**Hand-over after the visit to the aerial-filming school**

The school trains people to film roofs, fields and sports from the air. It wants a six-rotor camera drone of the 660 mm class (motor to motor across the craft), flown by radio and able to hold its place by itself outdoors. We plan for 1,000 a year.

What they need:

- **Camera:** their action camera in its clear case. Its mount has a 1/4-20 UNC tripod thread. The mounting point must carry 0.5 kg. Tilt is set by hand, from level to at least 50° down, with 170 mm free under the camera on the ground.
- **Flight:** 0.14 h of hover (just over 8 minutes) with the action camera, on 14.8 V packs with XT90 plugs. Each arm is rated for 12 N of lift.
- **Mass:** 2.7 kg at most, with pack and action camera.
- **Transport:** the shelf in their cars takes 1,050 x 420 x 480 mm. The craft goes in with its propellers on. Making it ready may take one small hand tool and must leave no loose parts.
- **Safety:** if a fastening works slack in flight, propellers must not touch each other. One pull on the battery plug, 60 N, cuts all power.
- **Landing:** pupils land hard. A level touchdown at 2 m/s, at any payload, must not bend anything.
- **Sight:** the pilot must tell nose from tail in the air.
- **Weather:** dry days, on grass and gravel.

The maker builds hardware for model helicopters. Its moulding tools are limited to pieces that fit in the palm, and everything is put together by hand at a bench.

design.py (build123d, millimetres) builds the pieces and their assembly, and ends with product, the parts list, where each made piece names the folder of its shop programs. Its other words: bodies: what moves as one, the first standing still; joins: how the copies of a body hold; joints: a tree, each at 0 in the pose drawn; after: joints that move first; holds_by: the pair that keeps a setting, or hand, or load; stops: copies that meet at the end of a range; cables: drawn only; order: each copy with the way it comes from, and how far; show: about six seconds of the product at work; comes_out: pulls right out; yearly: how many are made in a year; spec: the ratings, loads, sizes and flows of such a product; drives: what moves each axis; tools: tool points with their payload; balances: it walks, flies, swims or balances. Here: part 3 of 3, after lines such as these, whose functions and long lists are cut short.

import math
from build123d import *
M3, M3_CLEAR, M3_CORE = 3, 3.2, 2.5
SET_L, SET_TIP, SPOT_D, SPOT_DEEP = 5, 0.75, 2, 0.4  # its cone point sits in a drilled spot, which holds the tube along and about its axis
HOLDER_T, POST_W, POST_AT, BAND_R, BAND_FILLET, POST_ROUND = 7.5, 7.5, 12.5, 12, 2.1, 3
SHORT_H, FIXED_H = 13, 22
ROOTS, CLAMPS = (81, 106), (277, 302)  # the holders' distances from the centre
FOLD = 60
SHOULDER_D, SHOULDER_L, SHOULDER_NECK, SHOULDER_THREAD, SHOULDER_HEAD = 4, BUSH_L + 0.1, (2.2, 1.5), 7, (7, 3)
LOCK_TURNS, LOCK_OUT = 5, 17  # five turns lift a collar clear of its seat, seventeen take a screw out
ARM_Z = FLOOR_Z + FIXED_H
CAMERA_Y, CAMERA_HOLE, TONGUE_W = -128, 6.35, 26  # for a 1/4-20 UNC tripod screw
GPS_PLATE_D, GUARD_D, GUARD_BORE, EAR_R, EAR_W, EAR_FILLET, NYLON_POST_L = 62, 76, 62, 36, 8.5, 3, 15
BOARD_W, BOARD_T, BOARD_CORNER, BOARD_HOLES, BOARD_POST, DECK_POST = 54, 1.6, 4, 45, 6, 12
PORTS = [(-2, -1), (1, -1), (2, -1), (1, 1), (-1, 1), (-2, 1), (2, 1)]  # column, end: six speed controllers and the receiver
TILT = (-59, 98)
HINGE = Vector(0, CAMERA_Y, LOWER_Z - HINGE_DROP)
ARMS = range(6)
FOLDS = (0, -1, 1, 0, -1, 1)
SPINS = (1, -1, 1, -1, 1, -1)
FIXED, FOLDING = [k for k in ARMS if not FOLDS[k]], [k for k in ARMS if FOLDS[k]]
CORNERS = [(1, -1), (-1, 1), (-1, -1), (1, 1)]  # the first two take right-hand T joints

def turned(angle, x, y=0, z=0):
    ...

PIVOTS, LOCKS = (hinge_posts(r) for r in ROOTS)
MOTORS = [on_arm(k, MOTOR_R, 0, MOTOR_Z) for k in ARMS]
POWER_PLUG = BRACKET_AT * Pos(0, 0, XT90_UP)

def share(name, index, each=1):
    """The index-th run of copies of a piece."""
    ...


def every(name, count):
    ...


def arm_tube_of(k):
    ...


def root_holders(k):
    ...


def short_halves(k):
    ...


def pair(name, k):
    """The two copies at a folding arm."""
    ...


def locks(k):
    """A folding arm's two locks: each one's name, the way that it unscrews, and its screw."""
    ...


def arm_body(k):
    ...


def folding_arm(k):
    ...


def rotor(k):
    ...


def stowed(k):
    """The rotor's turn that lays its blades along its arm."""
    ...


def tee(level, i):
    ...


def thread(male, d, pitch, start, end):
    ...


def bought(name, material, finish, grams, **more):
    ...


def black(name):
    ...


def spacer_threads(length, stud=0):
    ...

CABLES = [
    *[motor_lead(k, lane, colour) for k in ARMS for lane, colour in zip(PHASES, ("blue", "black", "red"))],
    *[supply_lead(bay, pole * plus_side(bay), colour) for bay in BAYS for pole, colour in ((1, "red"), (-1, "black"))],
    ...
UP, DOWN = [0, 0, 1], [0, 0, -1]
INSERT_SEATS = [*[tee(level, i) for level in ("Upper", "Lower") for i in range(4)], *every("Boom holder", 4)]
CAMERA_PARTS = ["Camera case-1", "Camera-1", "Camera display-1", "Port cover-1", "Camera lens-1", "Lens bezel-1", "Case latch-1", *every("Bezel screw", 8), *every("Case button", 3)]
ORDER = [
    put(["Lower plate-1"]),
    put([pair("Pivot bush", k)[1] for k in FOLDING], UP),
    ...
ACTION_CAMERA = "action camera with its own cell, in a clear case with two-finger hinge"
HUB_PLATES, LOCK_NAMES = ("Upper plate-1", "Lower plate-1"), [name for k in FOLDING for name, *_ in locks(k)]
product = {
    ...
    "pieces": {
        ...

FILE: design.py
        "Case latch": bought(ACTION_CAMERA, "PC", "black plastic", 7),
        "Case button": bought(ACTION_CAMERA, "stainless steel", "steel", 1),
        # Screws in metal are set with medium threadlocker, the set screws at only 0.15 N m. Lock screws and collar screws, which are undone to fold, have a nylon patch instead, and take 0.8 N m.
        "Tripod screw": bought("button head socket screw 1/4-20 UNC x 3/8", "steel", "blackened steel", 3.8, threads=[thread(True, CAMERA_HOLE, 1.27, (0, 0, 0), (0, 0, -9.5))]),
        "Lower root screw": black("ISO7380 M3x8"),
        "Upper root screw": black("ISO7380 M3x30"),
        "Swivel clamp screw": black("ISO10642 M3x30"),
        "Pivot screw": bought("shoulder screw 4 x 3, M3, 12.9", "alloy steel 12.9", "blackened steel", 1.4,
                              threads=[thread(True, M3, 0.5, (0, 0, -SHOULDER_NECK[1]), (0, 0, -SHOULDER_THREAD))]),
        "Pivot bush": bought("flanged plain bush 4 x 5.5 x 3, flange 9.5, plastic", "filled PA6 with solid lubricant", "dark grey plastic", 0.1),
        "Lock screw": black("ISO7380 M3x10"),
        "Tube pin": bought("slotted spring pin ISO 8752 2 x 4", "spring steel", "blackened steel", 0.06),
        "Clamp screw": black("ISO4762 M3x18"),
        "Motor plate screw": black("ISO7380 M3x8"),
        "Bracket screw": black("ISO7380 M3x10"),
        "Bracket nut": black("ISO10511 M3"),
        "Socket screw": black("ISO7380 M3x6"),
        "Motor screw": black("ISO7380 M3x6"),
        "Adapter screw": black("ISO4762 M2x6"),
        "Propeller washer": black("ISO7089 M5"),
        "Boom holder screw": black("TAPPING 2.9x9.5"),
        "Strut screw": black("TAPPING 2.2x9.5"),
        "Set screw": bought("cone point set screw ISO 4027 M3 x 5", "steel", "blackened steel", 0.18, threads=[thread(True, M3, 0.5, (0, 0, 0), (0, 0, (M3 - SET_TIP) / 2 - SET_L))]),
        "Brass insert": {"bought": "INSERT M3x4", "finish": "brass"},
        "Post screw": black("ISO7380 M3x8"),
        "Board screw": black("ISO7380 M3x6"),
        "Deck screw": black("ISO7380 M3x6"),
        "Board post": bought("brass board post M3 x 6 with a 6 mm stud", "brass", "brass", 1.3, threads=spacer_threads(BOARD_POST, 6)),
        "Deck post": bought("brass board post M3 x 12, tapped through", "brass", "brass", 2.1, threads=spacer_threads(DECK_POST)),
        "Nylon post": bought("nylon post M3 x 15 with a 6 mm stud", "nylon", "white plastic", 0.45, threads=spacer_threads(NYLON_POST_L, 6)),
        "Nylon nut": bought("hexagon nut M3, nylon", "nylon", "white plastic", 0.06, threads=spacer_threads(2.4)),
        "Nylon screw": bought("button head screw M3 x 8, nylon", "nylon", "white plastic", 0.1, threads=[thread(True, M3, 0.5, (0, 0, 0), (0, 0, -8))]),
    },
    "bodies": {
        "frame": ["Lower plate-1"],
        **{arm_body(k): folding_arm(k) for k in FOLDING},
        **{name: [screw] for k in FOLDING for name, _, screw in locks(k)},
        **{f"rotor {k + 1}": rotor(k) for k in ARMS},
        "camera": CAMERA_PARTS,
    },
    "joins": [
        *[[clamp, arm_tube_of(k), "clamp"] for k in ARMS for clamp in (*root_holders(k), *short_halves(k))],
        *[[pin, seat, "press"] for k in ARMS for pin, seat in zip(share("Tube pin", k, 3), (*root_holders(k)[:2], short_halves(k)[1]))],
        *[[plug, arm_tube_of(k), "press"] for k in ARMS for plug in share("Tube plug", k, 2)],
        *[[bush, plate, "press"] for k in FOLDING for bush, plate in zip(pair("Pivot bush", k), HUB_PLATES)],
        *[[tee(level, i), f"Strut-{i + 1}", "press"] for level in ("Upper", "Lower") for i in range(4)],
        *[[f"Skid end-{i + 1}", f"Skid-{1 if sx > 0 else 2}", "press"] for i, (sx, _) in enumerate(CORNERS)],
        *[[f"Brass insert-{i + 1}", seat, "press"] for i, seat in enumerate(INSERT_SEATS)],  # melted in by their knurls
        *[[f"Controller tie-{k + 1}", other, "tie"] for k in ARMS for other in (f"Speed controller-{k + 1}", "Lower plate-1")],
        *[[tie, other, "tie"] for tie in every("Regulator tie", 2) for other in ("Regulator-1", "Boom-2")],
        *[[strap, other, "tie"] for strap in every("Battery strap", 2) for other in ("Battery-1", "Upper plate-1")],  # closed by hook and loop
        # The tape is self-adhesive
        *[[tape, other, "glue"] for tape, *others in (("Wide tape-1", "GPS module-1", "GPS plate-1"), ("Wide tape-2", "Flight controller-1", "Controller deck-1"),
                                                      ("Narrow tape-1", "Receiver-1", "Upper plate-1")) for other in others],
        # Sprung contacts hold the plugs, which pull out by hand
        *[[plug, "Flight controller-1", "press"] for plug in (*every("Signal plug", len(PORTS)), "GPS plug-1", "Regulator plug-1")],
        *[[plug, f"Speed controller-{k + 1}", "press"] for k in ARMS for plug in share("Bullet plug", k, 3)],
        ["Feed plug-1", "Regulator-1", "press"],
        ["Battery plug-1", "Power socket-1", "press"],
    ],
    "joints": [
        # An arm folds once its lock screw is slack and its collar screw has lifted out of the seat; its tube stays clamped meanwhile.
        *[{"name": f"fold {k + 1}", "type": "hinge", "on": "frame", "moves": arm_body(k), "at": turned(60 * k, ROOTS[0], -FOLDS[k] * POST_AT, ARM_Z), "axis": [0, 0, FOLDS[k]],
           "range": [0, FOLD], "after": {**{name: 360 * LOCK_TURNS for name, *_ in locks(k)}, **{f"rotor {j + 1}": stowed(j) for j in (k, (k + FOLDS[k]) % 6)}},
           "holds_by": [locks(k)[0][-1], "Upper plate-1"]} for k in FOLDING],
        *[{"name": name, "type": "screw", "on": arm_body(k), "moves": name, "at": turned(60 * k, r, across, ARM_Z + way * FIXED_H), "axis": [0, 0, way], "pitch": 0.5,
           "range": [0, 360 * LOCK_OUT], "comes_out": True} for k, r, across in LOCKS for name, way, *_ in locks(k)],
        *[{"name": f"rotor {k + 1}", "type": "hinge", "on": arm_body(k), "moves": f"rotor {k + 1}", "at": MOTORS[k].position, "axis": [0, 0, SPINS[k]]} for k in ARMS],
        {"name": "camera tilt", "type": "hinge", "on": "frame", "moves": "camera", "at": HINGE, "axis": [-1, 0, 0], "range": TILT, "holds_by": ["Camera mount-1", "Camera case-1"]},
    ],
    "stops": [{"joint": f"fold {k + 1}", "at": end, "between": [locks(k)[1][-1], "Lower plate-1"]} for k in FOLDING for end in (0, FOLD)],
    # Direct drive. The motor reaches 9,200 rpm under a light load. With this propeller it hovers at 4,450 rpm and 0.07 N m; at full throttle it settles
    # at 6,950 rpm and 0.16 N m, takes 11.6 A and 172 W of its 180, and gives 9.5 N, so that the six lift 2.4 times the weight.
    "drives": [{"joint": f"rotor {k + 1}", "by": [f"Motor stator-{k + 1}", f"Motor magnets-{k + 1}"], "rated": 0.12, "peak": 0.2, "speed": 9200 * 6, "brake": False} for k in ARMS],
    "tools": [{"on": "Camera mount-1", "at": HINGE, "payload_kg": 0.5}],
    "balances": True,
    "cables": CABLES,
    "order": ORDER,
    "show": [
        {"move": {"camera tilt": -45}, "seconds": 0.6},
        {"move": {f"rotor {k + 1}": 2160 + stowed(k) for k in ARMS}, "seconds": 2.6, "steady": True},
        {"move": {**{name: 360 * LOCK_TURNS for name in LOCK_NAMES}, "camera tilt": 0}, "seconds": 0.6},
        {"move": {f"fold {k + 1}": FOLD for k in FOLDING}, "seconds": 1.1},
        {"move": {f"fold {k + 1}": 0 for k in FOLDING}, "seconds": 1.1},
        {"move": {name: 0 for name in LOCK_NAMES}, "seconds": 0.4},
    ],
    "spec": {
        "grams": 2220,
        "volts": 14.8,
        "watts": 280,  # in hover
        "run_hours": 0.14,
        "loads": [*[{"on": f"Motor plate-{k + 1}", "newtons": 12, "way": UP, "at": MOTORS[k].position} for k in (0, 5)],  # what each arm is rated for
                  {"on": "Power socket-1", "newtons": 60, "way": [0, -1, 0], "at": POWER_PLUG.position}],  # the pull that parts the battery plug
    },
}
